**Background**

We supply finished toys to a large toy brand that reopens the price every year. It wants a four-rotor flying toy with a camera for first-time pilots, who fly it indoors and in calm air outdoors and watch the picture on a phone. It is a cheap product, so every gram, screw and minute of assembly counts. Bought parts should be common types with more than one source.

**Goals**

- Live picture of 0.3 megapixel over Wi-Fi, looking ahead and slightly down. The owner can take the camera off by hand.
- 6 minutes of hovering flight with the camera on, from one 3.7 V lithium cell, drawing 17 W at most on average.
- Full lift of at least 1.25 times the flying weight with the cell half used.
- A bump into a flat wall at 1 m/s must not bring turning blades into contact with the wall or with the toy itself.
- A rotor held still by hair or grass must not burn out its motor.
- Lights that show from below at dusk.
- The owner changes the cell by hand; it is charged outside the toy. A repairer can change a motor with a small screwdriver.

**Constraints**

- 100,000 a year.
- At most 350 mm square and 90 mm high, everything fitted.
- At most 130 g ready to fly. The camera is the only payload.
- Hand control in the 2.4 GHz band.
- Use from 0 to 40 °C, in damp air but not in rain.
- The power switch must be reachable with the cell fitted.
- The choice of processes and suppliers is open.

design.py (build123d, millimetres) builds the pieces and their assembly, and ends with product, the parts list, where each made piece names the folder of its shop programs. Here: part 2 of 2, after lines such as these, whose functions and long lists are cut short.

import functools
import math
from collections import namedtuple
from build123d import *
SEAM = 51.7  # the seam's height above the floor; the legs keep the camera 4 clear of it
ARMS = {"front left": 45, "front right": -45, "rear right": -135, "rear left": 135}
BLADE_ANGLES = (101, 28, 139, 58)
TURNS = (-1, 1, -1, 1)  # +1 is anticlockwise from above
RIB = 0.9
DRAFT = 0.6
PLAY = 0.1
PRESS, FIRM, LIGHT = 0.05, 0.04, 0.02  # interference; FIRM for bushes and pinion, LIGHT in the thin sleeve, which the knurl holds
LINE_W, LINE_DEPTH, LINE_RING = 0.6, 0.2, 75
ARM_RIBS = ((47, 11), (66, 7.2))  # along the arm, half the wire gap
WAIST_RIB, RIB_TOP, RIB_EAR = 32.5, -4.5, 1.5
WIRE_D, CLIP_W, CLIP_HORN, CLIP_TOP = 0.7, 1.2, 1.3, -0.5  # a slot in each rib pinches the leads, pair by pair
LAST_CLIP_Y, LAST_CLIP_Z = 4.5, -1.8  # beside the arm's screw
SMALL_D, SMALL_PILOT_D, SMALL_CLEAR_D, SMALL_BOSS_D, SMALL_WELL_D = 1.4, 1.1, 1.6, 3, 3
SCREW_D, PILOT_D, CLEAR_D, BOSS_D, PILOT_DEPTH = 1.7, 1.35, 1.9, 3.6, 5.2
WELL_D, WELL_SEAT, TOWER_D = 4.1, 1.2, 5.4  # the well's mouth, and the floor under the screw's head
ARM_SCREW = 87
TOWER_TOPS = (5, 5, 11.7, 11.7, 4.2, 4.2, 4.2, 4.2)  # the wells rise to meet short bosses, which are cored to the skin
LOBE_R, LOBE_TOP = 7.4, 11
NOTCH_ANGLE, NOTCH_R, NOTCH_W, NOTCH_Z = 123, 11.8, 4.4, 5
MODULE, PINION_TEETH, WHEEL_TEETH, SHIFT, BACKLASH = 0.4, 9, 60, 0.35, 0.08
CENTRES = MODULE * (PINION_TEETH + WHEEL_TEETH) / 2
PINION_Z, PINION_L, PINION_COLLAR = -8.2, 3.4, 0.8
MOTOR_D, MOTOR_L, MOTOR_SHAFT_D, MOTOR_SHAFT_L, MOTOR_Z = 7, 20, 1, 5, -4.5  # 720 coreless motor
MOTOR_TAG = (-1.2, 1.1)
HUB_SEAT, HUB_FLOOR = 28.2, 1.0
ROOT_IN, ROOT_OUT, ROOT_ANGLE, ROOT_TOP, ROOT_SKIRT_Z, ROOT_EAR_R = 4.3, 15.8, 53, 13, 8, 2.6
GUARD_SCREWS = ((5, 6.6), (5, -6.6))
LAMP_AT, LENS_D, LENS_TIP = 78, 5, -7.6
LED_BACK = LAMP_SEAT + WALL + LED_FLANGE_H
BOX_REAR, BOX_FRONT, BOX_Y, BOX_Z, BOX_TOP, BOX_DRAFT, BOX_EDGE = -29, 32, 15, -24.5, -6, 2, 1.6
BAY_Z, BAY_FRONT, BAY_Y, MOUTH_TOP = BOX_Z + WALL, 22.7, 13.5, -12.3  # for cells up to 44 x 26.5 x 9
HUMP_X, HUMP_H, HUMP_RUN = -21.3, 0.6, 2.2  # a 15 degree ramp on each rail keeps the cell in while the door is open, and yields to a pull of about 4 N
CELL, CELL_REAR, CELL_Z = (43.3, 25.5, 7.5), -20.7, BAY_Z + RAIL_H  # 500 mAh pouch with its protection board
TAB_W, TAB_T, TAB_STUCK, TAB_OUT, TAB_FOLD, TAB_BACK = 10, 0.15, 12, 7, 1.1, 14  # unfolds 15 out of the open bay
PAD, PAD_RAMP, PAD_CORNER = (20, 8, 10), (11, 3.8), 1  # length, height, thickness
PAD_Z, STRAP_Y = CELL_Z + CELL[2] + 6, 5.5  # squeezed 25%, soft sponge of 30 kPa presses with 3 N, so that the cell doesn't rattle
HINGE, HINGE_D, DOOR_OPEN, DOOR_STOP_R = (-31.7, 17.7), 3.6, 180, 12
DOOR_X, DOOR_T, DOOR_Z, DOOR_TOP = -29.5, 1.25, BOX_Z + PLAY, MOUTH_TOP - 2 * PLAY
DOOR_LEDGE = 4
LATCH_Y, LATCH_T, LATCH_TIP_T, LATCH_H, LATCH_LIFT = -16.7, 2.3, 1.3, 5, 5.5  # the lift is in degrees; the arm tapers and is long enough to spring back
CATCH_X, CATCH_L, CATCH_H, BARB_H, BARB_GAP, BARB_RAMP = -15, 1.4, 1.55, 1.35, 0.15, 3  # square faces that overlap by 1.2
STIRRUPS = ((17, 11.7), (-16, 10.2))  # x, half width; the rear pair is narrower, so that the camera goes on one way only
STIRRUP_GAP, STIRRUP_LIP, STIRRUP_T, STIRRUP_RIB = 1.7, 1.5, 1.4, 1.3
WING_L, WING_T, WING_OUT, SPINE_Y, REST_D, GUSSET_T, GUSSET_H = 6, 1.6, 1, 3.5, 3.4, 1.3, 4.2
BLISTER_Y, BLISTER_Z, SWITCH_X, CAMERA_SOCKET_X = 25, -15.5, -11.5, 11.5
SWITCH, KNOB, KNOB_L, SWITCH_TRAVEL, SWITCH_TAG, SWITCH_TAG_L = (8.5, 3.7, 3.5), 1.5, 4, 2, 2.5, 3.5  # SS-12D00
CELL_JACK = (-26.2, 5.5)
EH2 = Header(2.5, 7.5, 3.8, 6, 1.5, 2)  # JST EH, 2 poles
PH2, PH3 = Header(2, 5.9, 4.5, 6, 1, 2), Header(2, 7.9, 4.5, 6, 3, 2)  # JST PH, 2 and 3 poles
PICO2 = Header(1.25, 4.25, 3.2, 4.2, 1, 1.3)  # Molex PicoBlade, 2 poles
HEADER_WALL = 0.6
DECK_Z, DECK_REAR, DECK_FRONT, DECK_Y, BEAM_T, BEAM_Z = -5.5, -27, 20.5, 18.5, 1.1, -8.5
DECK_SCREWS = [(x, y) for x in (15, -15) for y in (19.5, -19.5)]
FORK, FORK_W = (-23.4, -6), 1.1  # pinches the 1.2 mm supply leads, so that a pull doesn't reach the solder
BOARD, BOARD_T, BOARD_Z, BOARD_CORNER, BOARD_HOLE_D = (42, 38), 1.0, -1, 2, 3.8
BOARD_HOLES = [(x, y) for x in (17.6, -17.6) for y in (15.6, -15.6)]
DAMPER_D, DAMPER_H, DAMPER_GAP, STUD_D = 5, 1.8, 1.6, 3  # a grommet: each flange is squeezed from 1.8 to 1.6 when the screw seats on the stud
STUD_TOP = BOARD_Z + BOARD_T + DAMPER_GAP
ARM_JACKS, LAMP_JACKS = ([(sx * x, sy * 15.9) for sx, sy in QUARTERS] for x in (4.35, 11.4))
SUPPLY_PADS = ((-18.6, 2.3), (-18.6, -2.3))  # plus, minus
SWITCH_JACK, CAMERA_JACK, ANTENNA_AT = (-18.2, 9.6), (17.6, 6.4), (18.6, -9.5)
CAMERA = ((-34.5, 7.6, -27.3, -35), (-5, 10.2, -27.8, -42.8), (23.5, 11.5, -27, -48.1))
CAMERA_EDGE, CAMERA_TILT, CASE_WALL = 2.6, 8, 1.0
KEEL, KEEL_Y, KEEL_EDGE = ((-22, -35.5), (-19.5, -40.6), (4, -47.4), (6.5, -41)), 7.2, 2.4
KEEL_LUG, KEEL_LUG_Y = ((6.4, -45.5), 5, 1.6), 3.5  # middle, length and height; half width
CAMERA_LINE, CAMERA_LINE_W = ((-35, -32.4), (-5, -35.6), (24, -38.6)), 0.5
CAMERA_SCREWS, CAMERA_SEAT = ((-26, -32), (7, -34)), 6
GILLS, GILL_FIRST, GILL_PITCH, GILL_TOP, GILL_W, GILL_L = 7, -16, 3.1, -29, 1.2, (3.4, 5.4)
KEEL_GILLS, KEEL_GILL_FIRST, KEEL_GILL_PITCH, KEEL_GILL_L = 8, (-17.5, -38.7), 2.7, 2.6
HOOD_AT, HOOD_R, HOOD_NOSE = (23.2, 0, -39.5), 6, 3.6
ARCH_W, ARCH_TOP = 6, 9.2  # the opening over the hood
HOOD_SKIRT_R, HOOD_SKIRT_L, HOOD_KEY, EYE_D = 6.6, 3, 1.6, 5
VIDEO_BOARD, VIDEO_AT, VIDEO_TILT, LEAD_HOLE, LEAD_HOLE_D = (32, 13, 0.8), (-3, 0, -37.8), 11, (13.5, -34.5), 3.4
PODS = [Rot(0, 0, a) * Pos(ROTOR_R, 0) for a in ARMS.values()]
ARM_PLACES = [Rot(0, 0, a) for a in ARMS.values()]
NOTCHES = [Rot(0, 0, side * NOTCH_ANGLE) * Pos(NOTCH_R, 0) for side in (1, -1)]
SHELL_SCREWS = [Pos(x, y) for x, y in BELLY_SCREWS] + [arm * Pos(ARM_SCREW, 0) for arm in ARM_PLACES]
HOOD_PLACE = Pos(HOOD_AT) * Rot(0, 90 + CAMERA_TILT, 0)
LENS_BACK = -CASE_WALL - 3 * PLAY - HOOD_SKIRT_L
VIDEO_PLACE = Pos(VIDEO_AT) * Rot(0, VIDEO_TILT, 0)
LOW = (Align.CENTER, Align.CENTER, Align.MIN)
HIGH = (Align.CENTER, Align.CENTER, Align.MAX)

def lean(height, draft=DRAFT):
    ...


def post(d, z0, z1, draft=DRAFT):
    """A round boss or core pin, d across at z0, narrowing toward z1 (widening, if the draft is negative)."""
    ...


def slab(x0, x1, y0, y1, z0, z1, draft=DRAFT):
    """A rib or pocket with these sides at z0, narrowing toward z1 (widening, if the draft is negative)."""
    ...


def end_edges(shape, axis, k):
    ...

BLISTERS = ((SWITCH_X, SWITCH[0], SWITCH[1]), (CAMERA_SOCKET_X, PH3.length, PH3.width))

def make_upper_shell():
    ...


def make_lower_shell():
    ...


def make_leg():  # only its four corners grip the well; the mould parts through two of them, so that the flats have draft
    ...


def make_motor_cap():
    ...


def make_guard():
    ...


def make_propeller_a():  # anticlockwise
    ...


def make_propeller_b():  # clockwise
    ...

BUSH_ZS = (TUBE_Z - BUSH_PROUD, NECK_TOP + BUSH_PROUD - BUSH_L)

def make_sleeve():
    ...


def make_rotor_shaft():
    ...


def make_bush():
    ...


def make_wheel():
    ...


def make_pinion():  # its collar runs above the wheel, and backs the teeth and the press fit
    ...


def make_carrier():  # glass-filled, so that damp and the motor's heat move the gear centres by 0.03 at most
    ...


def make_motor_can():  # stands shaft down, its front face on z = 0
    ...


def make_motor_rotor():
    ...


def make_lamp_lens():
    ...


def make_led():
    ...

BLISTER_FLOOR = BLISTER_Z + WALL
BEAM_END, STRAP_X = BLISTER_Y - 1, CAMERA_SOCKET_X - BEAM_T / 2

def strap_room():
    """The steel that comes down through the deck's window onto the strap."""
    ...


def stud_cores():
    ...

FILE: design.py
def make_deck():
    top = DECK_Z + RIB
    with BuildPart() as deck:
        with BuildSketch(Plane.XY.offset(DECK_Z)):
            RectangleRounded(2 * DECK_FRONT, 2 * DECK_Y, 2.2)
            with Locations(((DECK_REAR - DECK_FRONT + 2) / 2, FORK[1])):
                RectangleRounded(-DECK_REAR - DECK_FRONT + 2, 6, 0.5)
            with Locations(*DECK_SCREWS):
                RectangleRounded(6, 4.4, 1.5)
            for x, _, _ in BLISTERS:
                with Locations((x, DECK_Y - 1)):
                    Rectangle(3.6, BEAM_END + 0.3 - DECK_Y + 1, align=(Align.CENTER, Align.MIN))
            with Locations(*DECK_SCREWS):
                Circle(SMALL_CLEAR_D / 2, mode=Mode.SUBTRACT)
            SlotCenterPoint((DECK_REAR, FORK[1]), FORK, FORK_W, mode=Mode.SUBTRACT)
            with Locations((DECK_REAR, FORK[1])):  # the fork's lead-in
                Rectangle(1.8, 1.8, rotation=45, mode=Mode.SUBTRACT)
            RectangleRounded(2 * STRAP_X, 2 * DECK_Y - 6, 1.5, mode=Mode.SUBTRACT)
            with GridLocations(2 * DECK_FRONT - 9, 0, 2, 1):
                RectangleRounded(5, 22, 1, mode=Mode.SUBTRACT)
        extrude(amount=RIB)
        with Locations(*BOARD_HOLES):
            add(post(DAMPER_D - 0.4, top, BOARD_Z - DAMPER_GAP))
            add(post(STUD_D, BOARD_Z - DAMPER_GAP, STUD_TOP))
            add(post(SMALL_PILOT_D, STUD_TOP, DECK_Z, 0), mode=Mode.SUBTRACT)
        add(stud_cores(), mode=Mode.SUBTRACT)
        for x, _, _ in BLISTERS:  # beams whose ends hold camera socket and switch down
            add(slab(x - BEAM_T / 2, x + BEAM_T / 2, 1 - DECK_Y, BEAM_END, BEAM_Z, DECK_Z, -DRAFT))
        add(slab(SWITCH_X - BEAM_T / 2, SWITCH_X + BEAM_T / 2, BEAM_END - 3, BEAM_END, BEAM_Z, BLISTER_FLOOR + SWITCH[2] + PLAY))
        add(slab(-STRAP_X - BEAM_T - PLAY, STRAP_X + BEAM_T + PLAY, -STRAP_Y, STRAP_Y, PAD_Z, DECK_Z, -DRAFT))  # the strap that carries the pad
        add(strap_room(), mode=Mode.SUBTRACT)
    return deck.part


def make_damper():  # drawn free, about the board's middle; rubber lies under, over and inside the board's hole
    with BuildPart() as damper:
        Cylinder(BOARD_HOLE_D / 2, BOARD_T + 2 * DAMPER_H)
        with Locations(*[(0, 0, side * (BOARD_T + DAMPER_H) / 2) for side in (1, -1)]):
            Cylinder(DAMPER_D / 2, DAMPER_H)
        fillet(damper.edges().filter_by(GeomType.CIRCLE).group_by(SortBy.RADIUS)[-1], 0.3)
        Hole(STUD_D / 2)
    return damper.part


PAD_OUTLINE = ((-PAD[0] / 2, 0), (-PAD[0] / 2, PAD_RAMP[1] - PAD[1]), (PAD_RAMP[0] - PAD[0] / 2, -PAD[1]), (PAD[0] / 2, -PAD[1]), (PAD[0] / 2, 0))


def make_cell_pad():  # drawn free; it stands on edge, and its ramp leads the cell in
    with BuildPart() as pad:
        with BuildSketch() as outline:
            Polygon(*PAD_OUTLINE, align=None)
            fillet(outline.vertices(), PAD_CORNER)
        extrude(amount=PAD[2])
    return pad.part


def make_flight_board():
    with BuildPart() as board:
        with BuildSketch():
            RectangleRounded(*BOARD, BOARD_CORNER)
            with Locations(*BOARD_HOLES):
                Circle(BOARD_HOLE_D / 2, mode=Mode.SUBTRACT)
        extrude(amount=BOARD_T)
    return board.part


LATCH_TIP = CATCH_X + BARB_GAP + 0.6 + BARB_RAMP


def make_door():  # swings right round, out of the hand's way
    hx, hy = HINGE
    barb, heel = CATCH_X + BARB_GAP, DOOR_X - DOOR_LEDGE
    with BuildPart() as door:
        add(slab(DOOR_X - DOOR_T, DOOR_X, LATCH_Y - LATCH_T, hy - HINGE_D / 2, DOOR_Z, DOOR_TOP))
        with Locations(HINGE):
            add(post(HINGE_D + 2 * DOOR_T, DOOR_Z, DOOR_TOP))
        with BuildSketch(Plane.XY.offset(DOOR_Z)):  # latch
            Polygon((DOOR_X - 2.6, LATCH_Y), (DOOR_X - 2.6, LATCH_Y - LATCH_T), (DOOR_X, LATCH_Y - LATCH_T), (barb, LATCH_Y - LATCH_TIP_T), (LATCH_TIP, LATCH_Y - LATCH_TIP_T),
                    (LATCH_TIP, LATCH_Y), (barb + 0.6, LATCH_Y + BARB_H), (barb, LATCH_Y + BARB_H), (barb, LATCH_Y), align=None)
        extrude(amount=LATCH_H, taper=DRAFT)
        with BuildSketch(Plane.XY.offset(DOOR_Z)):  # a ledge stiffens the latch's root
            Polygon((DOOR_X - PLAY, LATCH_Y - 1), (DOOR_X - PLAY, hy - 1), (hx - 2, hy - 1), (heel, LATCH_Y + 2), (DOOR_X - 2.5, LATCH_Y - 1), align=None)
        extrude(amount=DOOR_T)
        with Locations(HINGE):
            add(post(HINGE_D + 2 * PLAY, DOOR_TOP, DOOR_Z), mode=Mode.SUBTRACT)
    return door.part


# ================================================================ Camera
SIDE = Rot(-90, 0, 0)  # turns a feature's +z toward the camera's left; its y then points down


@functools.cache
def camera_skin(inset=0.0):
    """The left half of the camera's case, inset from its outer face."""
    sections = []
    for k, (x, w, top, bottom) in enumerate(CAMERA):
        end, mid = k - 1, (top + bottom) / 2  # end: -1 tail, 1 nose
        w, h = w - inset, (top - bottom) / 2 - inset
        at = lambda y, z: Vector(x - end * (inset + lean(y, 1.5)) + (end > 0) * z * math.tan(math.radians(CAMERA_TILT)), y, mid + z)
        arcs = [Edge.make_bezier(at(0, way * h), at(0.62 * w, way * (h - lean(0.62 * w, 2))), at(w, way * 0.62 * h), at(w, 0)) for way in (1, -1)]
        sections.append(Face(Wire([*arcs, Edge.make_line(at(0, h), at(0, -h))])))
    sides = []
    for y in (0, KEEL_Y - inset):
        with BuildSketch(Plane.XZ.offset(-y)) as side:
            Polygon(*KEEL, align=None)
            offset(amount=-inset - lean(y, 3) - PLAY)
            fillet(side.vertices().sort_by(Axis.Y)[:2], KEEL_EDGE - inset - lean(y, 3))
        sides.append(side.sketch)
    with BuildPart() as keel:
        loft(sides, ruled=True)
    with BuildPart() as skin:
        loft(sections)
        ends = [f for f in skin.faces().filter_by(GeomType.PLANE) if f.center().Y > 1]
        fillet([e for f in ends for e in f.edges() if e.center().Y > 1], CAMERA_EDGE - inset)
        add(keel.part)
        split(bisect_by=Plane.XZ, keep=Keep.BOTTOM)
    return skin.part


def camera_wells():
    return [Pos(x, 0, z) * SIDE * post(SMALL_WELL_D, CAMERA_SEAT, CAMERA[-1][1] + 1, -DRAFT) for x, z in CAMERA_SCREWS]


def camera_throat():
    """The opening for the lens hood and its key, the arch over it, and the way through the bulkhead behind it."""
    key = slab(0, HOOD_SKIRT_R + 2 * PLAY, -HOOD_KEY / 2 - PLAY, HOOD_KEY / 2 + PLAY, 2, -CASE_WALL - 1, 0)
    arch = Pos(ARCH_W / 2 - ARCH_TOP, 0) * post(ARCH_W, 2, -CASE_WALL - 1, 0)
    return [HOOD_PLACE * key, HOOD_PLACE * arch, HOOD_PLACE * post(2 * (HOOD_R + PLAY), 2, -CASE_WALL - 1, 0), HOOD_PLACE * post(HOOD_R, -CASE_WALL - 1, -2 * CASE_WALL - HOOD_SKIRT_L - 1, 0)]


def camera_gills():
    """The slanted vents in the flank, which grow toward the nose."""
    with BuildPart(mode=Mode.PRIVATE) as gills:
        with BuildSketch(Plane.XZ.offset(-SPINE_Y)):
            for k in range(GILLS):
                long = GILL_L[0] + (GILL_L[1] - GILL_L[0]) * k / (GILLS - 1)
                with Locations(Pos(GILL_FIRST + k * GILL_PITCH, GILL_TOP) * Rot(0, 0, -115) * Pos(long / 2, 0)):
                    SlotOverall(long - PLAY, GILL_W - PLAY)
        extrude(amount=CAMERA[-1][1], dir=(0, 1, 0), taper=-DRAFT)
    return gills.solids()


def wing_gusset(reach):
    with BuildPart(mode=Mode.PRIVATE) as gusset:
        for out, depth in ((SPINE_Y - 1, GUSSET_H), (reach, WING_T / 2)):
            with BuildSketch(Plane.XY.offset(out)):
                with Locations((0, WING_T / 2)):
                    Rectangle(GUSSET_T - 2 * lean(out), depth, align=(Align.CENTER, Align.MIN))
        loft()
    return gusset.part


def camera_half(screwed):
    """Built as a left half. The screws enter through the one that is "screwed", and bite in the other."""
    reach = CAMERA[-1][1] + 1
    length, width, thick = VIDEO_BOARD
    with BuildPart() as room:
        add(camera_skin(CASE_WALL))
        with Locations(*[Pos(x, 0, z) * SIDE for x, z in CAMERA_SCREWS]):
            add(post(SMALL_BOSS_D + 0.4 * screwed, 0, reach, -DRAFT), mode=Mode.SUBTRACT)
            if screwed:
                add(post(SMALL_WELL_D + 2 * RIB, CAMERA_SEAT - CASE_WALL, reach, -DRAFT), mode=Mode.SUBTRACT)
        with Locations(*[VIDEO_PLACE * Pos(end * (length / 2 - 0.6), 0) * SIDE for end in (1, -1)]):
            add(slab(-1.6, 1.6, -thick / 2 - CASE_WALL, thick / 2 + CASE_WALL, width / 2 - 1.5, reach, -DRAFT), mode=Mode.SUBTRACT)
        with Locations(Pos(HOOD_AT) * Rot(0, CAMERA_TILT, 0) * SIDE):
            back = LENS_BACK - PLAY
            add(slab(back - RIB, back, -2 * reach, reach, 0, reach, -DRAFT), mode=Mode.SUBTRACT)
    with BuildPart() as line:  # the seam line along each flank
        with BuildSketch(Plane.XZ.offset(-SPINE_Y - 2)):
            with BuildLine(mode=Mode.PRIVATE) as way:
                Polyline(*CAMERA_LINE)
            trace(way.line, CAMERA_LINE_W)
        extrude(amount=reach, dir=(0, 1, 0))
        add(camera_skin(LINE_DEPTH), mode=Mode.SUBTRACT)
    with BuildPart() as half:
        add(camera_skin())
        add(line.part, mode=Mode.SUBTRACT)
        (x, z), long, high = KEEL_LUG
        add(Pos(x, 0, z) * Rot(0, CAMERA_TILT, 0) * SIDE * slab(-long / 2, long / 2, -high / 2, high / 2, 0, KEEL_LUG_Y, 2))
        for x, y in STIRRUPS:  # wings that slide into the stirrups
            top = BOX_Z - PLAY
            with Locations(Pos(x, 0, top) * SIDE):
                add(slab(-WING_L / 2, WING_L / 2, 0, WING_T, 0, y - 2 * PLAY))
                add(slab(-WING_L / 2, WING_L / 2, 0, top - CAMERA[1][2] + 0.6, 0, SPINE_Y))
                add(wing_gusset(y - STIRRUP_LIP - 4 * PLAY))
        add(room.part, mode=Mode.SUBTRACT)
        add(camera_throat(), mode=Mode.SUBTRACT)
        with Locations(VIDEO_PLACE):
            Box(length + 2 * PLAY, width + 2 * PLAY, thick + 2 * PLAY, mode=Mode.SUBTRACT)
        add(camera_gills(), mode=Mode.SUBTRACT)
        if not screwed:
            add(Pos(LEAD_HOLE[0], 0, LEAD_HOLE[1]) * SIDE * post(LEAD_HOLE_D, SPINE_Y, SPINE_Y + reach, 0), mode=Mode.SUBTRACT)
        with BuildSketch(Plane.XZ.offset(CASE_WALL + 0.5 - KEEL_Y)):
            slope = math.degrees(math.atan2(KEEL[2][1] - KEEL[1][1], KEEL[2][0] - KEEL[1][0]))
            with Locations(*[Pos(*KEEL_GILL_FIRST) * Rot(0, 0, slope) * Pos(k * KEEL_GILL_PITCH, 0) for k in range(KEEL_GILLS)]):
                SlotOverall(KEEL_GILL_L, CASE_WALL, rotation=-35)
        extrude(amount=-reach, mode=Mode.SUBTRACT)
        with Locations(*[Pos(x, 0, z) * SIDE for x, z in CAMERA_SCREWS]):
            add(post(SMALL_CLEAR_D, CAMERA_SEAT, 0, -DRAFT) if screwed else post(SMALL_PILOT_D, 0, CAMERA_SEAT, 0), mode=Mode.SUBTRACT)
        if screwed:
            add(camera_wells(), mode=Mode.SUBTRACT)
            mirror(about=Plane.XZ, mode=Mode.REPLACE)
    return half.part


def make_camera_left():
    return camera_half(False)


def make_camera_right():
    return camera_half(True)


def make_lens_hood():  # z = 0 is the case's nose
    skirt, back = -CASE_WALL - 3 * PLAY, LENS_BACK
    eye = (EYE_D - PRESS) / 2
    with BuildPart() as hood:
        with BuildSketch(Plane.XZ):
            with BuildLine():
                Polyline((HOOD_R - PLAY, 0), (HOOD_R, skirt), (HOOD_SKIRT_R - PLAY, skirt), (HOOD_SKIRT_R, back), (HOOD_SKIRT_R - 1.2, back), (HOOD_R - 1.1, skirt))
                RadiusArc((HOOD_R - 1.1, skirt), (eye + 0.4, HOOD_NOSE - 1.6), -HOOD_R)
                Polyline((eye + 0.4, HOOD_NOSE - 1.6), (eye, HOOD_NOSE - 1.6), (eye, HOOD_NOSE), (eye + 0.5, HOOD_NOSE))
                RadiusArc((eye + 0.5, HOOD_NOSE), (HOOD_R - PLAY, 0), HOOD_R)
            make_face()
        revolve(axis=Axis.Z)
        add(slab(HOOD_R - 0.5, HOOD_SKIRT_R - 1.5 * PLAY, -HOOD_KEY / 2, HOOD_KEY / 2, skirt, -PLAY, 1))
    return hood.part


def make_lens_unit():
    with BuildPart() as lens:
        add(post(EYE_D, HOOD_NOSE - 0.3, HOOD_NOSE - 1.6, 0))
        add(post(EYE_D + 0.6, HOOD_NOSE - 1.6, -1.5, 0))
        add(slab(-3.2, 3.2, -3.2, 3.2, -1.5, LENS_BACK, 0))
        add(post(EYE_D - 1.5, HOOD_NOSE - 0.3, HOOD_NOSE - 0.9, 50), mode=Mode.SUBTRACT)
    return lens.part


def make_video_board():
    with BuildPart() as board:
        Box(*VIDEO_BOARD)
        with Locations((-2, 0, VIDEO_BOARD[2] / 2)):
            Box(7, 7, 0.9, align=LOW)
        with Locations((-11, 0, VIDEO_BOARD[2] / 2)):
            Box(5, 4, 1.4, align=LOW)
        with Locations((2, 0, -VIDEO_BOARD[2] / 2)):
            Box(14, 9, 1.8, align=HIGH)
    return board.part


# ================================================================ Bought parts
def make_cell():
    with BuildPart() as cell:
        Box(*CELL, align=(Align.MIN, Align.CENTER, Align.MIN))
        fillet(cell.edges().filter_by(Axis.X), 1.5)
    return cell.part


def make_pull_tab():  # stuck on the cell's rear end, and folded back behind the door
    with BuildPart() as tab:
        with BuildSketch(Plane.XZ):
            with BuildLine(mode=Mode.PRIVATE) as way:
                Line((TAB_STUCK, TAB_T / 2), (TAB_FOLD - TAB_OUT, TAB_T / 2))
                fold = JernArc((TAB_FOLD - TAB_OUT, TAB_T / 2), (-1, 0), TAB_FOLD, -180)
                Line(fold @ 1, fold @ 1 + Vector(TAB_BACK, 0))
            trace(way.line, TAB_T)
        extrude(amount=TAB_W / 2, both=True)
    return tab.part


def make_switch_body():  # the knob points down
    with BuildPart() as body:
        Box(*SWITCH, align=LOW)
        with Locations((0, 0, 0.4)):
            Box(KNOB + 2.5 + SWITCH_TRAVEL, KNOB + 1.1, 1.6, align=LOW, mode=Mode.SUBTRACT)
        Box(KNOB + SWITCH_TRAVEL + PLAY, KNOB + PLAY, 0.4, align=LOW, mode=Mode.SUBTRACT)
        with Locations(*[(k * SWITCH_TAG, 0, SWITCH[2]) for k in (-1, 0, 1)]):
            Box(0.6, 0.4, SWITCH_TAG_L, align=LOW)
    return body.part


def make_switch_knob():
    with BuildPart() as knob:
        with Locations((0, 0, 0.45)):
            Box(KNOB + 2.5, KNOB + 1, 1.5, align=LOW)
            Box(KNOB, KNOB, KNOB_L + 0.45, align=HIGH)
    return knob.part


def jack(kind):
    """A header, mouth up, with the slot that keys its plug; its pins are left out"""
    with BuildPart() as body:
        Box(kind.length, kind.width, kind.height, align=LOW)
        with Locations((0, 0, 1.5)):
            Box(kind.length - 2 * HEADER_WALL, kind.width - 2 * HEADER_WALL, kind.height, align=LOW, mode=Mode.SUBTRACT)
            Box(kind.slot, kind.width, kind.height, align=(Align.CENTER, Align.MIN, Align.MIN), mode=Mode.SUBTRACT)
    return body.part


def plug(kind):
    with BuildPart() as body:
        with Locations((0, 0, 1.5)):
            Box(kind.length - 2 * HEADER_WALL + PRESS / 2, kind.width - 2 * HEADER_WALL + PRESS / 2, kind.height + kind.out - 1.5, align=LOW)
            Box(kind.slot - 2 * PLAY, kind.width / 2, kind.height + kind.out - 1.5, align=(Align.CENTER, Align.MIN, Align.MIN))  # the key
        with Locations((0, 0, kind.height + kind.out)):  # the flange by which it is pulled
            Box(kind.length - PLAY, kind.width, 0.9, align=HIGH)
    return body.part


def tapping_screw(d, length, head_d=None):
    """Pan head with a cross recess; with head_d, a washer head."""
    with BuildPart() as screw:
        Cylinder(0.95 * d, 0.83 * d, align=LOW)
        fillet(end_edges(screw, Axis.Z, -1), 0.35 * d)
        if head_d:
            Cylinder(head_d / 2, 0.4, align=LOW)
        Cylinder(d / 2, length - 0.8 * d, align=HIGH)
        with Locations((0, 0, 0.8 * d - length)):
            Cone(0.15, d / 2, 0.8 * d, align=HIGH)
        with Locations((0, 0, 0.83 * d)):
            for turn in (0, 90):
                Box(d, 0.22 * d, 0.45 * d, rotation=(0, 0, turn), align=HIGH, mode=Mode.SUBTRACT)
    return screw.part


if __name__ == "__main__":
    UP, FLIP = Pos(0, 0, SEAM), Rot(180, 0, 0)
    pods = [UP * pod for pod in PODS]
    rotors = [Pos(pod.position) * Rot(0, 0, angle) for pod, angle in zip(pods, BLADE_ANGLES)]
    motors = [pod * Pos(-CENTRES, 0) for pod in pods]
    lamps = [UP * arm * Pos(LAMP_AT, 0) for arm in ARM_PLACES]
    board_top = UP * Pos(0, 0, BOARD_Z + BOARD_T)
    arm_jacks, lamp_jacks = ([board_top * Pos(x, y) * Rot(0, 0, 180 * (y < 0)) for x, y in spots] for spots in (ARM_JACKS, LAMP_JACKS))
    switch_jack = board_top * Pos(*SWITCH_JACK)
    cell_jack = UP * Pos(*CELL_JACK, BAY_Z + PH2.width / 2) * Rot(90, 0, 0)
    camera_jacks = [board_top * Pos(*CAMERA_JACK) * Rot(0, 0, -90), UP * Pos(CAMERA_SOCKET_X, BLISTER_Y, BLISTER_FLOOR + PH3.height) * FLIP]
    switch = UP * Pos(SWITCH_X, BLISTER_Y, BLISTER_FLOOR)
    screws = [UP * place * Pos(0, 0, top - WELL_SEAT) * FLIP for place, top in zip(SHELL_SCREWS, TOWER_TOPS)]
    small_screws = [pod * notch * Pos(0, 0, NOTCH_Z) for pod in pods for notch in NOTCHES]
    small_screws += [UP * Pos(x, y, DECK_Z + RIB) for x, y in DECK_SCREWS]
    # A rotor that turns clockwise from above has, through its one mesh, a motor that turns clockwise as seen from its shaft's end.
    cw_motors, ccw_motors = ([place * Pos(0, 0, MOTOR_Z) for place, turn in zip(motors, TURNS) if turn == way] for way in (-1, 1))

    cap, guard, carrier, bush = make_motor_cap(), make_guard(), make_carrier(), make_bush()
    shaft, wheel, pinion, sleeve = make_rotor_shaft(), make_wheel(), make_pinion(), make_sleeve()
    prop_a, prop_b, can, armature = make_propeller_a(), make_propeller_b(), make_motor_can(), make_motor_rotor()
    lens, led, damper, leg = make_lamp_lens(), make_led(), make_damper(), make_leg()
    jacks, plugs = ({kind: make(kind) for kind in (EH2, PH2, PH3, PICO2)} for make in (jack, plug))
    screw, guard_screw, small_screw = tapping_screw(SCREW_D, 5), tapping_screw(SCREW_D, 6), tapping_screw(SMALL_D, 5)
    board_screw, camera_screw = tapping_screw(SMALL_D, 4, 5), tapping_screw(SMALL_D, 10)

    assembly = Compound(children=[
        UP * make_lower_shell(),  # Lower shell-1
        UP * make_upper_shell(),  # Upper shell-1
        *[place * cap for place in motors],  # Motor cap
        *[place * guard for place in pods],  # Guard
        *[place * carrier for place in pods],  # Carrier
        *[place * Pos(0, 0, z) * bush for place in pods for z in BUSH_ZS],  # Bush
        *[place * shaft for place in pods],  # Rotor shaft
        *[place * Rot(0, 0, 180 / WHEEL_TEETH) * wheel for place in pods],  # Wheel
        *[place * sleeve for place in rotors],  # Sleeve
        *[place * prop_a for place, turn in zip(rotors, TURNS) if turn > 0],  # Propeller A
        *[place * prop_b for place, turn in zip(rotors, TURNS) if turn < 0],  # Propeller B
        *[place * can for place in cw_motors],  # Motor can CW
        *[place * armature for place in cw_motors],  # Motor rotor CW
        *[place * can for place in ccw_motors],  # Motor can CCW
        *[place * armature for place in ccw_motors],  # Motor rotor CCW
        *[place * Pos(0, 0, PINION_Z) * pinion for place in motors],  # Pinion
        *[place * lens for place in lamps],  # Lamp lens
        *[place * Pos(0, 0, LED_BACK) * Rot(0, 0, 90) * FLIP * led for place in lamps],  # LED
        UP * make_deck(),  # Deck-1
        UP * Pos(0, PAD[2] / 2, PAD_Z) * Rot(90, 0, 0) * make_cell_pad(),  # Cell pad-1
        *[UP * Pos(x, y, BOARD_Z + BOARD_T / 2) * damper for x, y in BOARD_HOLES],  # Damper
        UP * Pos(0, 0, BOARD_Z) * make_flight_board(),  # Flight board-1
        *[place * jacks[EH2] for place in arm_jacks],  # Arm socket
        *[place * plugs[EH2] for place in arm_jacks],  # Arm plug
        *[place * jacks[PICO2] for place in lamp_jacks],  # Lamp socket
        *[place * plugs[PICO2] for place in lamp_jacks],  # Lamp plug
        switch_jack * jacks[PICO2],  # Switch socket-1
        switch_jack * plugs[PICO2],  # Switch plug-1
        cell_jack * jacks[PH2],  # Cell socket-1
        cell_jack * plugs[PH2],  # Cell plug-1
        *[place * jacks[PH3] for place in camera_jacks],  # Camera socket
        *[place * plugs[PH3] for place in camera_jacks],  # Camera plug
        switch * make_switch_body(),  # Switch body-1
        switch * Pos(SWITCH_TRAVEL / 2, 0) * make_switch_knob(),  # Switch knob-1
        UP * Pos(CELL_REAR, 0, CELL_Z) * make_cell(),  # Cell-1
        UP * Pos(CELL_REAR, 0, CELL_Z + CELL[2]) * make_pull_tab(),  # Pull tab-1
        UP * make_door(),  # Battery door-1
        *[UP * arm * Pos(ARM_SCREW, 0) * leg for arm in ARM_PLACES],  # Leg
        UP * make_camera_left(),  # Camera left half-1
        UP * make_camera_right(),  # Camera right half-1
        UP * HOOD_PLACE * make_lens_hood(),  # Lens hood-1
        UP * HOOD_PLACE * make_lens_unit(),  # Lens unit-1
        UP * VIDEO_PLACE * make_video_board(),  # Video board-1
        *[place * screw for place in screws],  # Shell screw
        *[place * small_screw for place in small_screws],  # Small screw
        *[place * Pos(x, y, ROOT_TOP) * guard_screw for place in pods for x, y in GUARD_SCREWS],  # Guard screw
        *[place * Pos(0, 0, HUB_SEAT) * small_screw for place in rotors],  # Propeller screw

        *[UP * Pos(x, y, STUD_TOP) * board_screw for x, y in BOARD_HOLES],  # Board screw
        *[UP * Pos(x, -CAMERA_SEAT, z) * Rot(90, 0, 0) * camera_screw for x, z in CAMERA_SCREWS],  # Camera screw
        UP * Pos(*HINGE, DOOR_Z - PLAY) * FLIP * tapping_screw(SCREW_D, 5, 5),  # Door screw-1
    ])

    # ---- What moves, and what holds it
    def xyz(place, x=0.0, y=0.0, z=0.0):
        return [round(v, 3) for v in (place * Pos(x, y, z)).position]

    def names(piece, first, last):
        return [f"{piece}-{k}" for k in range(first, last + 1)]

    def lead(d, finish, *stations):
        """A wire on the frame; each station is a place, a point in it and the way that the wire runs there."""
        through = [["frame", xyz(place, *point), xyz(Rot(*place.orientation), *Vector(way).normalized())] for place, point, way in stations]
        return {"d": d, "finish": f"{finish} plastic", "through": through}

    def pole_of(place, kind, pole):
        """Where a lead leaves its plug; poles count from the plug's middle."""
        return place, (pole * kind.pitch, 0, kind.height + kind.out), Z

    Z, DOWN, X, BACKWARD, RIGHT = [0, 0, 1], [0, 0, -1], [1, 0, 0], [-1, 0, 0], [0, -1, 0]
    RATIO = WHEEL_TEETH / PINION_TEETH
    props = ["Propeller B-1", "Propeller A-1", "Propeller B-2", "Propeller A-2"]
    bodies, joints, couples, drives, joins, cables, groups = {"frame": ["Lower shell-1"]}, [], [], [], [], [], []
    for k, arm_name in enumerate(ARMS):
        n, rotor, motor, arm = k + 1, f"rotor {arm_name}", f"motor {arm_name}", UP * ARM_PLACES[k]
        bodies[rotor] = [f"Rotor shaft-{n}", f"Wheel-{n}", f"Sleeve-{n}", props[k], f"Propeller screw-{n}"]
        stator, spinner = (f"Motor {part} {'CW' if TURNS[k] < 0 else 'CCW'}-{k // 2 + 1}" for part in ("can", "rotor"))
        bodies[motor] = [spinner, f"Pinion-{n}"]
        joints += [{"name": rotor, "type": "hinge", "on": "frame", "moves": rotor, "at": xyz(pods[k], z=NOTCH_Z), "axis": Z},
                   {"name": motor, "type": "hinge", "on": "frame", "moves": motor, "at": xyz(motors[k]), "axis": Z}]
        couples.append({"follows": motor, "drive": rotor, "ratio": -RATIO, "between": [f"Pinion-{n}", f"Wheel-{n}"]})
        # 0.7 mN m an ampere, through 6.67:1 at 92%. On a full cell: 1.4 A, 5,300 rpm and 0.44 N of thrust. The peak is at the board's limit of 2 A.
        drives.append({"joint": rotor, "by": [stator, spinner], "rated": 0.0055, "peak": 0.008, "speed": 31800, "brake": False})
        joins += [[a, b, "press"] for a, b in (
            (f"Bush-{2 * n - 1}", f"Carrier-{n}"), (f"Bush-{2 * n}", f"Carrier-{n}"), (stator, f"Carrier-{n}"),
            (f"Pinion-{n}", spinner), (f"Wheel-{n}", f"Rotor shaft-{n}"), (f"Sleeve-{n}", f"Rotor shaft-{n}"),
            (f"Lamp lens-{n}", "Lower shell-1"), (f"Leg-{n}", "Lower shell-1"),
            (f"Arm plug-{n}", f"Arm socket-{n}"), (f"Lamp plug-{n}", f"Lamp socket-{n}"))]
        joins += [[f"Arm socket-{n}", "Flight board-1", "solder"], [f"Lamp socket-{n}", "Flight board-1", "solder"], [f"LED-{n}", f"Lamp lens-{n}", "glue"],
                  [f"Carrier-{n}", "Lower shell-1", "snap"], [f"Motor cap-{n}", "Upper shell-1", "snap"]]
        groups += [
            {"group": f"spindle {n}", "steps": [{"put": [f"Rotor shaft-{n}"]}, {"put": [f"Wheel-{n}"], "from": Z, "travel": 32}]},
            {"group": f"motor {n}", "steps": [{"put": [stator, spinner]}, {"put": [f"Pinion-{n}"], "from": DOWN, "travel": 6}]},
            {"group": f"drive {n}", "steps": [
                {"put": [f"Carrier-{n}"]}, {"put": [f"Bush-{2 * n - 1}"], "from": DOWN, "travel": 6}, {"put": [f"Bush-{2 * n}"], "from": Z, "travel": 6},
                {"put": [f"@spindle {n}"], "from": DOWN, "travel": 32}, {"put": [f"Sleeve-{n}"], "from": Z, "travel": 10},
                {"put": [f"@motor {n}"], "from": Z, "travel": 32}]},
            {"group": f"lamp {n}", "steps": [{"put": [f"Lamp lens-{n}"]}, {"put": [f"LED-{n}"], "from": Z, "travel": 8}]}]
        # Motor and lamp each have a pair of leads with a plug of its own. Both pairs are pressed into the ribs' slots, the motor's lowest.
        # The two kinds of motor differ in the brush that takes the plus lead: red goes to the +y tag of a CW motor, white to the -y tag of a CCW motor.
        flank = math.copysign(1, ARM_JACKS[k][0] * ARM_JACKS[k][1])
        for pole, colour, lamp_colour in zip((-1, 1), ("red", "blue") if TURNS[k] < 0 else ("white", "black"), ("yellow", "green")):
            side = pole * TURNS[k]
            apart = side * CLIP_W / 4
            clips = lambda z: [(arm, (s, apart, RIB_TOP + z), X) for s, _ in ARM_RIBS]
            cables += [
                lead(WIRE_D, colour, pole_of(arm_jacks[k], EH2, pole / 2), (arm, (29, flank * 7.5 + 1.3 * apart, 10), (1, 0, -0.4)), *clips(0.8),
                     (arm, (LAMP_AT, LAST_CLIP_Y + 0.3 + 1.2 * apart, LAST_CLIP_Z), X), (arm, (ARM_SCREW, LAST_CLIP_Y + apart, LAST_CLIP_Z + 0.8), (1, 0, 0.2)),
                     (motors[k], (-6.4, 2.4 + 1.5 * apart, 4.5), (0.5, -0.45, 1)), (motors[k], (-5, side * MOTOR_TAG[1], LOBE_TOP - 1), Z),
                     (motors[k], (-5, side * MOTOR_TAG[1], LOBE_TOP + 2.6), Z), (motors[k], (-2.7, side * MOTOR_TAG[1], MOTOR_Z + MOTOR_L + 0.45), X),
                     (motors[k], (MOTOR_TAG[0] - 0.5, side * MOTOR_TAG[1], MOTOR_Z + MOTOR_L + 0.45), X)),
                lead(WIRE_D, lamp_colour, pole_of(lamp_jacks[k], PICO2, pole / 2), (arm, (29, flank * 5.6 + 1.3 * apart, 9), (1, 0, -0.3)), *clips(2.4),
                     (lamps[k], (-0.25, side * 1.27, 3.5), X))]

    # Supply rails:
    #   CELL 3.7 V: cell (12.5 A), Cell plug-1 (9 A) and a 22 AWG pigtail that is soldered into the board at J1 before the board goes in.
    #   VBAT 3.7 V, about 4 A in hover, 6 A at full throttle and 8.3 A at most: main transistor Q6 (15 A), which the slide switch turns on.
    #   LOGIC 3.7 V, 40 mA: from CELL through Switch plug-1 and the slide switch (0.3 A), to regulator U4 and to Q6's driver Q7.
    #   +3V0 3.0 V, 40 mA: regulator U4 on the board, for controller U1, inertial sensor U2 and radio U3.
    # Loads and inputs:
    #   Motors 1 to 4, 1.4 A each, 2 A at most: low-side switches Q1 to Q4 (5 A) with diodes D1 to D4, Arm plug-1 to 4 (3 A), 26 AWG.
    #     U1 reads each motor's shunt (R41 to R44) in every period, and shortens the pulses to hold 2 A at a start or a punch.
    #     A rotor that stays at the limit for half a second is blocked (2.8 W, 1 K of warming): all four stop until the throttle is closed.
    #     From a tenth of full throttle up, they also stop when a motor stays for half a second above half its standing current, 5.3 A x throttle.
    #   Lamps 1 to 4, 10 mA each: switch Q5 and a resistor each, Lamp plug-1 to 4.
    #   Camera, 250 mA: VBAT, ground and the command line, through Camera plug-1 on the board and Camera plug-2 in the belly.
    #   Slide switch: off, or with its lead broken, it cuts LOGIC and VBAT, and so all drives.
    #   Radio: a 31 mm wire antenna, free at its far end. There are no brakes, encoders or fans.
    tag_top = SWITCH[2] + SWITCH_TAG_L

    def pigtail(side):
        """From the cell's socket, in a slack loop over the cell, up through the deck's fork."""
        x, fork_x = CELL_JACK[0] + side, FORK[0] - 1.3 * (side < 0)
        return [(cell_jack, (side, 0, 0), DOWN), (UP, (x + 0.5, 11.5, -15.8), Z), (UP, (fork_x, 4, -10.3), RIGHT), (UP, (fork_x, FORK[1] + 4.5, -10.3), RIGHT),
                (UP, (fork_x, FORK[1], DECK_Z), Z), (UP, (fork_x, FORK[1], 1), Z)]

    cables += [
        lead(1.2, "red", *pigtail(-1), (UP, (-21.6, -1.8, 7), (0.6, 0.8, 0)), (board_top, (*SUPPLY_PADS[0], 1.5), DOWN), (board_top, (*SUPPLY_PADS[0], 0), DOWN)),
        lead(1.2, "black", *pigtail(1), (UP, (-21, -4.15, 4.4), (0.8, 0.6, 0)), (board_top, (*SUPPLY_PADS[1], 1), DOWN), (board_top, (*SUPPLY_PADS[1], 0), DOWN)),
        *[lead(WIRE_D, "orange", pole_of(switch_jack, PICO2, pole + 0.5), (UP, (-15 + 1.5 * pole, 18, 13), (0.3, 1, 0)),
               (switch, (pole * SWITCH_TAG, 0, tag_top + 10), DOWN), (switch, (pole * SWITCH_TAG, 0, tag_top), DOWN)) for pole in (-1, 0)],
        *[lead(1.2, colour, pole_of(cell_jack, PH2, side / 2), (UP, (CELL_JACK[0] + side, -9 + side * 0.3, -16.6), (0.15, -0.5, 1)), (UP, (CELL_REAR + 2.5 + side, side * 0.8 - 11, CELL_Z + CELL[2] + 0.6), (1, 0, -0.15)))
          for side, colour in ((-1, "red"), (1, "black"))],
        lead(0.6, "grey", (board_top, (*ANTENNA_AT, 0), Z), (board_top, (ANTENNA_AT[0] + 6, ANTENNA_AT[1] - 6, 6), (1, -1.4, 0)), (board_top, (ANTENNA_AT[0] + 18, ANTENNA_AT[1] - 22, 6), (1, -1, 0))),
        lead(0.3, "orange", (UP * HOOD_PLACE, (0, 0, LENS_BACK), DOWN), (UP * VIDEO_PLACE, (VIDEO_BOARD[0] / 2 - 2, 0, VIDEO_BOARD[2] / 2 + 0.15), BACKWARD))]
    # The belly's socket has its wires soldered to its pins.
    # Each colour keeps its pole through both camera plugs. In the case, half a turn round the front screw boss takes the pull off the solder.
    boss = UP * Pos(CAMERA_SCREWS[1][0], 0, CAMERA_SCREWS[1][1])
    for pole, colour in zip((1, 0, -1), ("red", "black", "yellow")):
        x, y, turn = pole * PH3.pitch, 3.5 - pole * 0.8, SMALL_BOSS_D / 2 + 0.65
        cables += [
            lead(WIRE_D, colour, pole_of(camera_jacks[0], PH3, pole), (UP, (14 + pole, 17, 13 + pole), (-0.2, 1, -0.2)),
                 (UP, (CAMERA_SOCKET_X + x, BLISTER_Y + 0.5, 2), DOWN), (camera_jacks[1], (x, -0.5, 0), Z)),
            lead(WIRE_D, colour, pole_of(camera_jacks[1], PH3, pole), (UP, (LEAD_HOLE[0] + pole * 0.8, 14, LEAD_HOLE[1]), RIGHT),
                 (UP, (LEAD_HOLE[0] + pole * 0.8, 9, LEAD_HOLE[1]), RIGHT), (boss, (0, y, turn), BACKWARD), (boss, (-turn, y, 0), DOWN), (boss, (0, y, -turn), X),
                 (UP * VIDEO_PLACE, (VIDEO_BOARD[0] / 2 - 2, y, VIDEO_BOARD[2] / 2), (0.3, 0, -1)))]

    moulded = lambda folder, material, finish: {"folder": folder, "material": material, "finish": finish}
    bought = lambda name, finish, material, grams: {"bought": name, "finish": finish, "material": material, "grams": grams}
    GLOSS, MATT = "#0c0c0f plastic", "#232326 plastic"
    CW_NAME, CCW_NAME = (f"coreless brushed motor 720 {kind} leads, 3.7 V 1.4 A, 0.7 ohm, 50000 rpm unloaded, shaft 1 x 5" for kind in ("CW, red and blue", "CCW, white and black"))
    SWITCH_NAME = "slide switch SS-12D00, 0.3 A"
    spin = lambda turns, share=(1, 1, 1, 1): {f"rotor {arm}": 360 * way * (turns + extra) for arm, way, extra in zip(ARMS, TURNS, share)}

    product = {
        "name": "Camera quadcopter toy TD-08WF",
        "yearly": 100000,
        "balances": True,  # it flies, and stands level on its four legs
        "pieces": {
            "Lower shell": moulded("lower_shell", "ABS", GLOSS),
            "Upper shell": moulded("upper_shell", "ABS", GLOSS),
            "Motor cap": moulded("motor_cap", "ABS", GLOSS),
            "Guard": moulded("guard", "PP", MATT),
            "Carrier": moulded("carrier", "PA6-GF30", MATT),
            "Bush": {"folder": "bush", "material": "sintered bronze", "finish": "bronze"},
            "Rotor shaft": {"folder": "rotor_shaft", "material": "stainless steel 304", "finish": "stainless steel"},
            "Wheel": moulded("wheel", "acetal (POM)", "white plastic"),
            "Sleeve": moulded("sleeve", "acetal (POM)", "white plastic"),
            "Pinion": moulded("pinion", "PA6", "white plastic"),
            "Propeller A": moulded("propeller_a", "PP", MATT),
            "Propeller B": moulded("propeller_b", "PP", MATT),
            "Lamp lens": moulded("lamp_lens", "PC", "clear"),
            "Deck": moulded("deck", "ABS", MATT),
            "Damper": bought("silicone damping grommet 5 x 3 x 4.6, 25 Shore A, for a 3.8 hole in a 1 mm board", "grey rubber", "silicone", 0.06),
            "Cell pad": {"folder": "cell_pad", "material": "foam", "finish": "dark grey foam"},
            "Flight board": {"folder": "flight_board", "material": "FR4", "finish": "green plastic"},
            "Battery door": moulded("battery_door", "ABS", GLOSS),
            "Leg": moulded("leg", "PA6", MATT),
            "Camera left half": moulded("camera_left", "ABS", MATT),
            "Camera right half": moulded("camera_right", "ABS", MATT),
            "Lens hood": moulded("lens_hood", "ABS", GLOSS),
            "Motor can CW": bought(CW_NAME, "nickel", "steel", 2.9),
            "Motor rotor CW": bought(CW_NAME, "steel", "steel", 0.12),
            "Motor can CCW": bought(CCW_NAME, "nickel", "steel", 2.9),
            "Motor rotor CCW": bought(CCW_NAME, "steel", "steel", 0.12),
            "LED": {"bought": "LED 3"},
            "Arm socket": bought("JST EH header, 2 pole, 3 A", "white plastic", "PA6", 0.15),
            "Arm plug": bought("JST EH plug, 2 pole, 3 A", "white plastic", "PA6", 0.12),
            **{f"{use} socket": bought("Molex PicoBlade header, 2 pole, 1 A", "white plastic", "PA6", 0.05) for use in ("Lamp", "Switch")},
            **{f"{use} plug": bought("Molex PicoBlade plug, 2 pole, 1 A", "white plastic", "PA6", 0.03) for use in ("Lamp", "Switch")},
            "Cell socket": bought("BT2.0 battery socket on leads, 2 pole, 9 A", "white plastic", "PA6", 0.2),
            "Cell plug": bought("BT2.0 battery plug, 2 pole, 9 A", "white plastic", "PA6", 0.2),
            "Camera socket": bought("JST PH header, 3 pole, 2 A", "white plastic", "PA6", 0.15),
            "Camera plug": bought("JST PH plug, 3 pole, 2 A", "white plastic", "PA6", 0.1),
            "Switch body": bought(SWITCH_NAME, "nickel", "steel", 0.25),
            "Switch knob": bought(SWITCH_NAME, "black plastic", "PA6", 0.03),
            "Cell": bought("lithium polymer cell 752540, 3.7 V 500 mAh 25C, with protection board against over-charge, deep discharge and short circuit", "silver plastic", "aluminium", 14.6),
            "Pull tab": {**bought("self-adhesive battery pull tab, PET 10 x 35 x 0.15", "red plastic", "PET", 0.07), "flexible": True},
            "Lens unit": bought("VGA camera sensor with lens on a flex, 0.3 megapixel", "black plastic", "PC", 0.4),
            "Video board": bought("Wi-Fi video encoder module with printed antenna, 3.7 V 0.9 W", "#1d3a26 plastic", "FR4", 1.6),
            "Shell screw": {"bought": "TAPPING 1.7x5", "finish": "blackened steel"},
            "Small screw": {"bought": "TAPPING 1.4x5", "finish": "blackened steel"},
            "Guard screw": {"bought": "TAPPING 1.7x6", "finish": "blackened steel"},
            "Propeller screw": {"bought": "TAPPING 1.4x5", "finish": "blackened steel"},
            "Camera screw": {"bought": "TAPPING 1.4x10", "finish": "nickel"},
            "Board screw": {**bought("washer-head tapping screw PWA 1.4 x 4, head 5", "blackened steel", "steel", 0.12),
                            "threads": [{"male": True, "d": SMALL_D, "pitch": -0.5, "from": [0, 0, 0], "to": [0, 0, -4]}]},
            "Door screw": {**bought("washer-head tapping screw PWA 1.7 x 5, head 5", "blackened steel", "steel", 0.17),
                           "threads": [{"male": True, "d": SCREW_D, "pitch": -0.7, "from": [0, 0, 0], "to": [0, 0, -5]}]},
        },
        "bodies": {**bodies, "door": ["Battery door-1"], "switch knob": ["Switch knob-1"]},
        "joins": joins + [
            ["Camera socket-1", "Flight board-1", "solder"], ["Switch socket-1", "Flight board-1", "solder"], ["Switch plug-1", "Switch socket-1", "press"],
            ["Cell plug-1", "Cell socket-1", "press"], *[[f"Camera plug-{n}", f"Camera socket-{n}", "press"] for n in (1, 2)],
            ["Cell pad-1", "Deck-1", "glue"], ["Pull tab-1", "Cell-1", "glue"], ["Lens unit-1", "Lens hood-1", "press"],
            ["Camera left half-1", "Lower shell-1", "snap"], ["Camera right half-1", "Lower shell-1", "snap"]],
        "joints": joints + [
            {"name": "door", "type": "hinge", "on": "frame", "moves": "door", "at": xyz(UP, *HINGE, (DOOR_Z + DOOR_TOP) / 2), "axis": DOWN,
             "range": [0, DOOR_OPEN], "after": {"latch": LATCH_LIFT}, "holds_by": ["Battery door-1", "Lower shell-1"]},
            {"name": "power", "type": "slide", "on": "frame", "moves": "switch knob", "at": xyz(switch), "axis": BACKWARD,
             "range": [0, SWITCH_TRAVEL], "holds_by": ["Switch knob-1", "Switch body-1"]}],
        "limbs": [{"name": "latch", "of": "Battery door-1", "box": [[DOOR_X + 0.5, LATCH_Y - 3, DOOR_Z - 1], [LATCH_TIP + 1, LATCH_Y + 2, DOOR_Z + LATCH_H + 1]],
                   "at": [DOOR_X + 0.5, LATCH_Y - LATCH_T / 2, DOOR_Z + LATCH_H / 2], "axis": DOWN, "range": [0, LATCH_LIFT]}],
        "stops": [{"joint": "door", "at": DOOR_OPEN, "between": ["Battery door-1", "Lower shell-1"]},
                  *[{"joint": "power", "at": at, "between": ["Switch knob-1", "Switch body-1"]} for at in (0, SWITCH_TRAVEL)]],
        "couples": couples,
        "drives": drives,
        "cables": cables,
        "order": groups + [
            {"group": "deck", "steps": [{"put": ["Deck-1"]}, {"put": ["Cell pad-1"], "from": DOWN, "travel": 12}]},
            {"group": "cell", "steps": [{"put": ["Cell-1"]}, {"put": ["Pull tab-1"], "from": Z, "travel": 6}]},
            {"group": "board", "steps": [
                {"put": ["Flight board-1"]}, {"put": [*names("Arm socket", 1, 4), *names("Lamp socket", 1, 4), "Switch socket-1", "Camera socket-1"], "from": Z, "travel": 5},
                {"put": names("Damper", 1, 4), "from": Z, "travel": 6}]},
            {"group": "eye", "steps": [{"put": ["Lens hood-1"]}, {"put": ["Lens unit-1"], "from": xyz(Rot(*HOOD_PLACE.orientation), z=-1), "travel": 12}]},
            {"group": "camera", "steps": [
                {"put": ["Camera left half-1"]}, {"put": ["Video board-1"], "from": RIGHT, "travel": 12}, {"put": ["@eye"], "from": RIGHT, "travel": 12},
                {"put": ["Camera right half-1"], "from": RIGHT, "travel": 12}, {"put": names("Camera screw", 1, 2), "from": RIGHT, "travel": 18}]},
            {"put": ["Lower shell-1"]},
            *[{"put": [f"@lamp {n}"], "from": Z, "travel": 12} for n in range(1, 5)],
            {"put": ["Switch body-1", "Switch knob-1"], "from": Z, "travel": 22},
            {"put": ["Camera socket-2"], "from": Z, "travel": 20},
            {"put": ["@deck"], "from": Z, "travel": 22},
            {"put": names("Small screw", 9, 12), "from": Z, "travel": 14},
            {"put": ["@board", "Cell socket-1"], "from": Z, "travel": 36},  # the socket hangs on the board's pigtail, which is pressed into the deck's fork
            {"put": names("Board screw", 1, 4), "from": Z, "travel": 14},
            *[{"put": [f"@drive {n}"], "from": Z, "travel": 14} for n in range(1, 5)],
            {"put": [*names("Arm plug", 1, 4), *names("Lamp plug", 1, 4), "Switch plug-1", "Camera plug-1"], "from": Z, "travel": 8},
            {"put": ["Upper shell-1"], "from": Z, "travel": 30},
            {"put": names("Shell screw", 1, 8), "from": DOWN, "travel": 42},
            {"put": names("Leg", 1, 4), "from": DOWN, "travel": 10},
            {"put": names("Small screw", 1, 8), "from": Z, "travel": 24},
            {"put": names("Motor cap", 1, 4), "from": Z, "travel": 10},
            {"put": names("Guard", 1, 4), "from": Z, "travel": 22},
            {"put": names("Guard screw", 1, 8), "from": Z, "travel": 22},
            {"put": props, "from": Z, "travel": 12},
            {"put": names("Propeller screw", 1, 4), "from": Z, "travel": 10},
            # The socket is lifted on its slack lead while the cell slides in under it; then the cell's own plug goes into it.
            {"put": ["@cell"], "path": [[HUMP_X - CELL_REAR - HUMP_RUN, 0, HUMP_H + PLAY], [-130, 0, 0]], "aside": {"Cell socket-1": [1, 0, 11.5]}},
            {"put": ["Cell plug-1"], "path": [[0, -4.7, 0], [-20, 0, 0]]},
            {"put": ["Battery door-1"], "turn": {"at": xyz(UP, *HINGE), "axis": DOWN, "angle": 60}, "from": DOWN, "travel": 16},
            {"put": ["Door screw-1"], "from": DOWN, "travel": 10},
            {"put": ["@camera"], "path": [[WING_L, 0, 0], [0, 0, -10]]},
            {"put": ["Camera plug-2"], "from": DOWN, "travel": 40}],
        "show": [{"move": {"power": SWITCH_TRAVEL}, "seconds": 0.4}, {"light": True, "seconds": 0.4}, {"move": spin(0), "seconds": 1},
                 {"move": spin(4), "seconds": 1.5, "steady": True},  # climb: all four alike
                 {"move": spin(8, (0, 0, 2, 2)), "seconds": 1.5, "steady": True},  # forward: the rear pair faster
                 {"move": spin(12, (2, 0, 4, 2)), "seconds": 1.5, "steady": True}],  # yaw: one diagonal faster
        "tools": [{"on": "Lens unit-1", "at": xyz(UP * HOOD_PLACE, z=HOOD_NOSE), "payload_kg": 0}],  # the camera is the whole payload
        "spec": {"grams": 108, "size": [318, 318, 82], "volts": 3.7, "watts": 17, "run_hours": 0.1},
    }
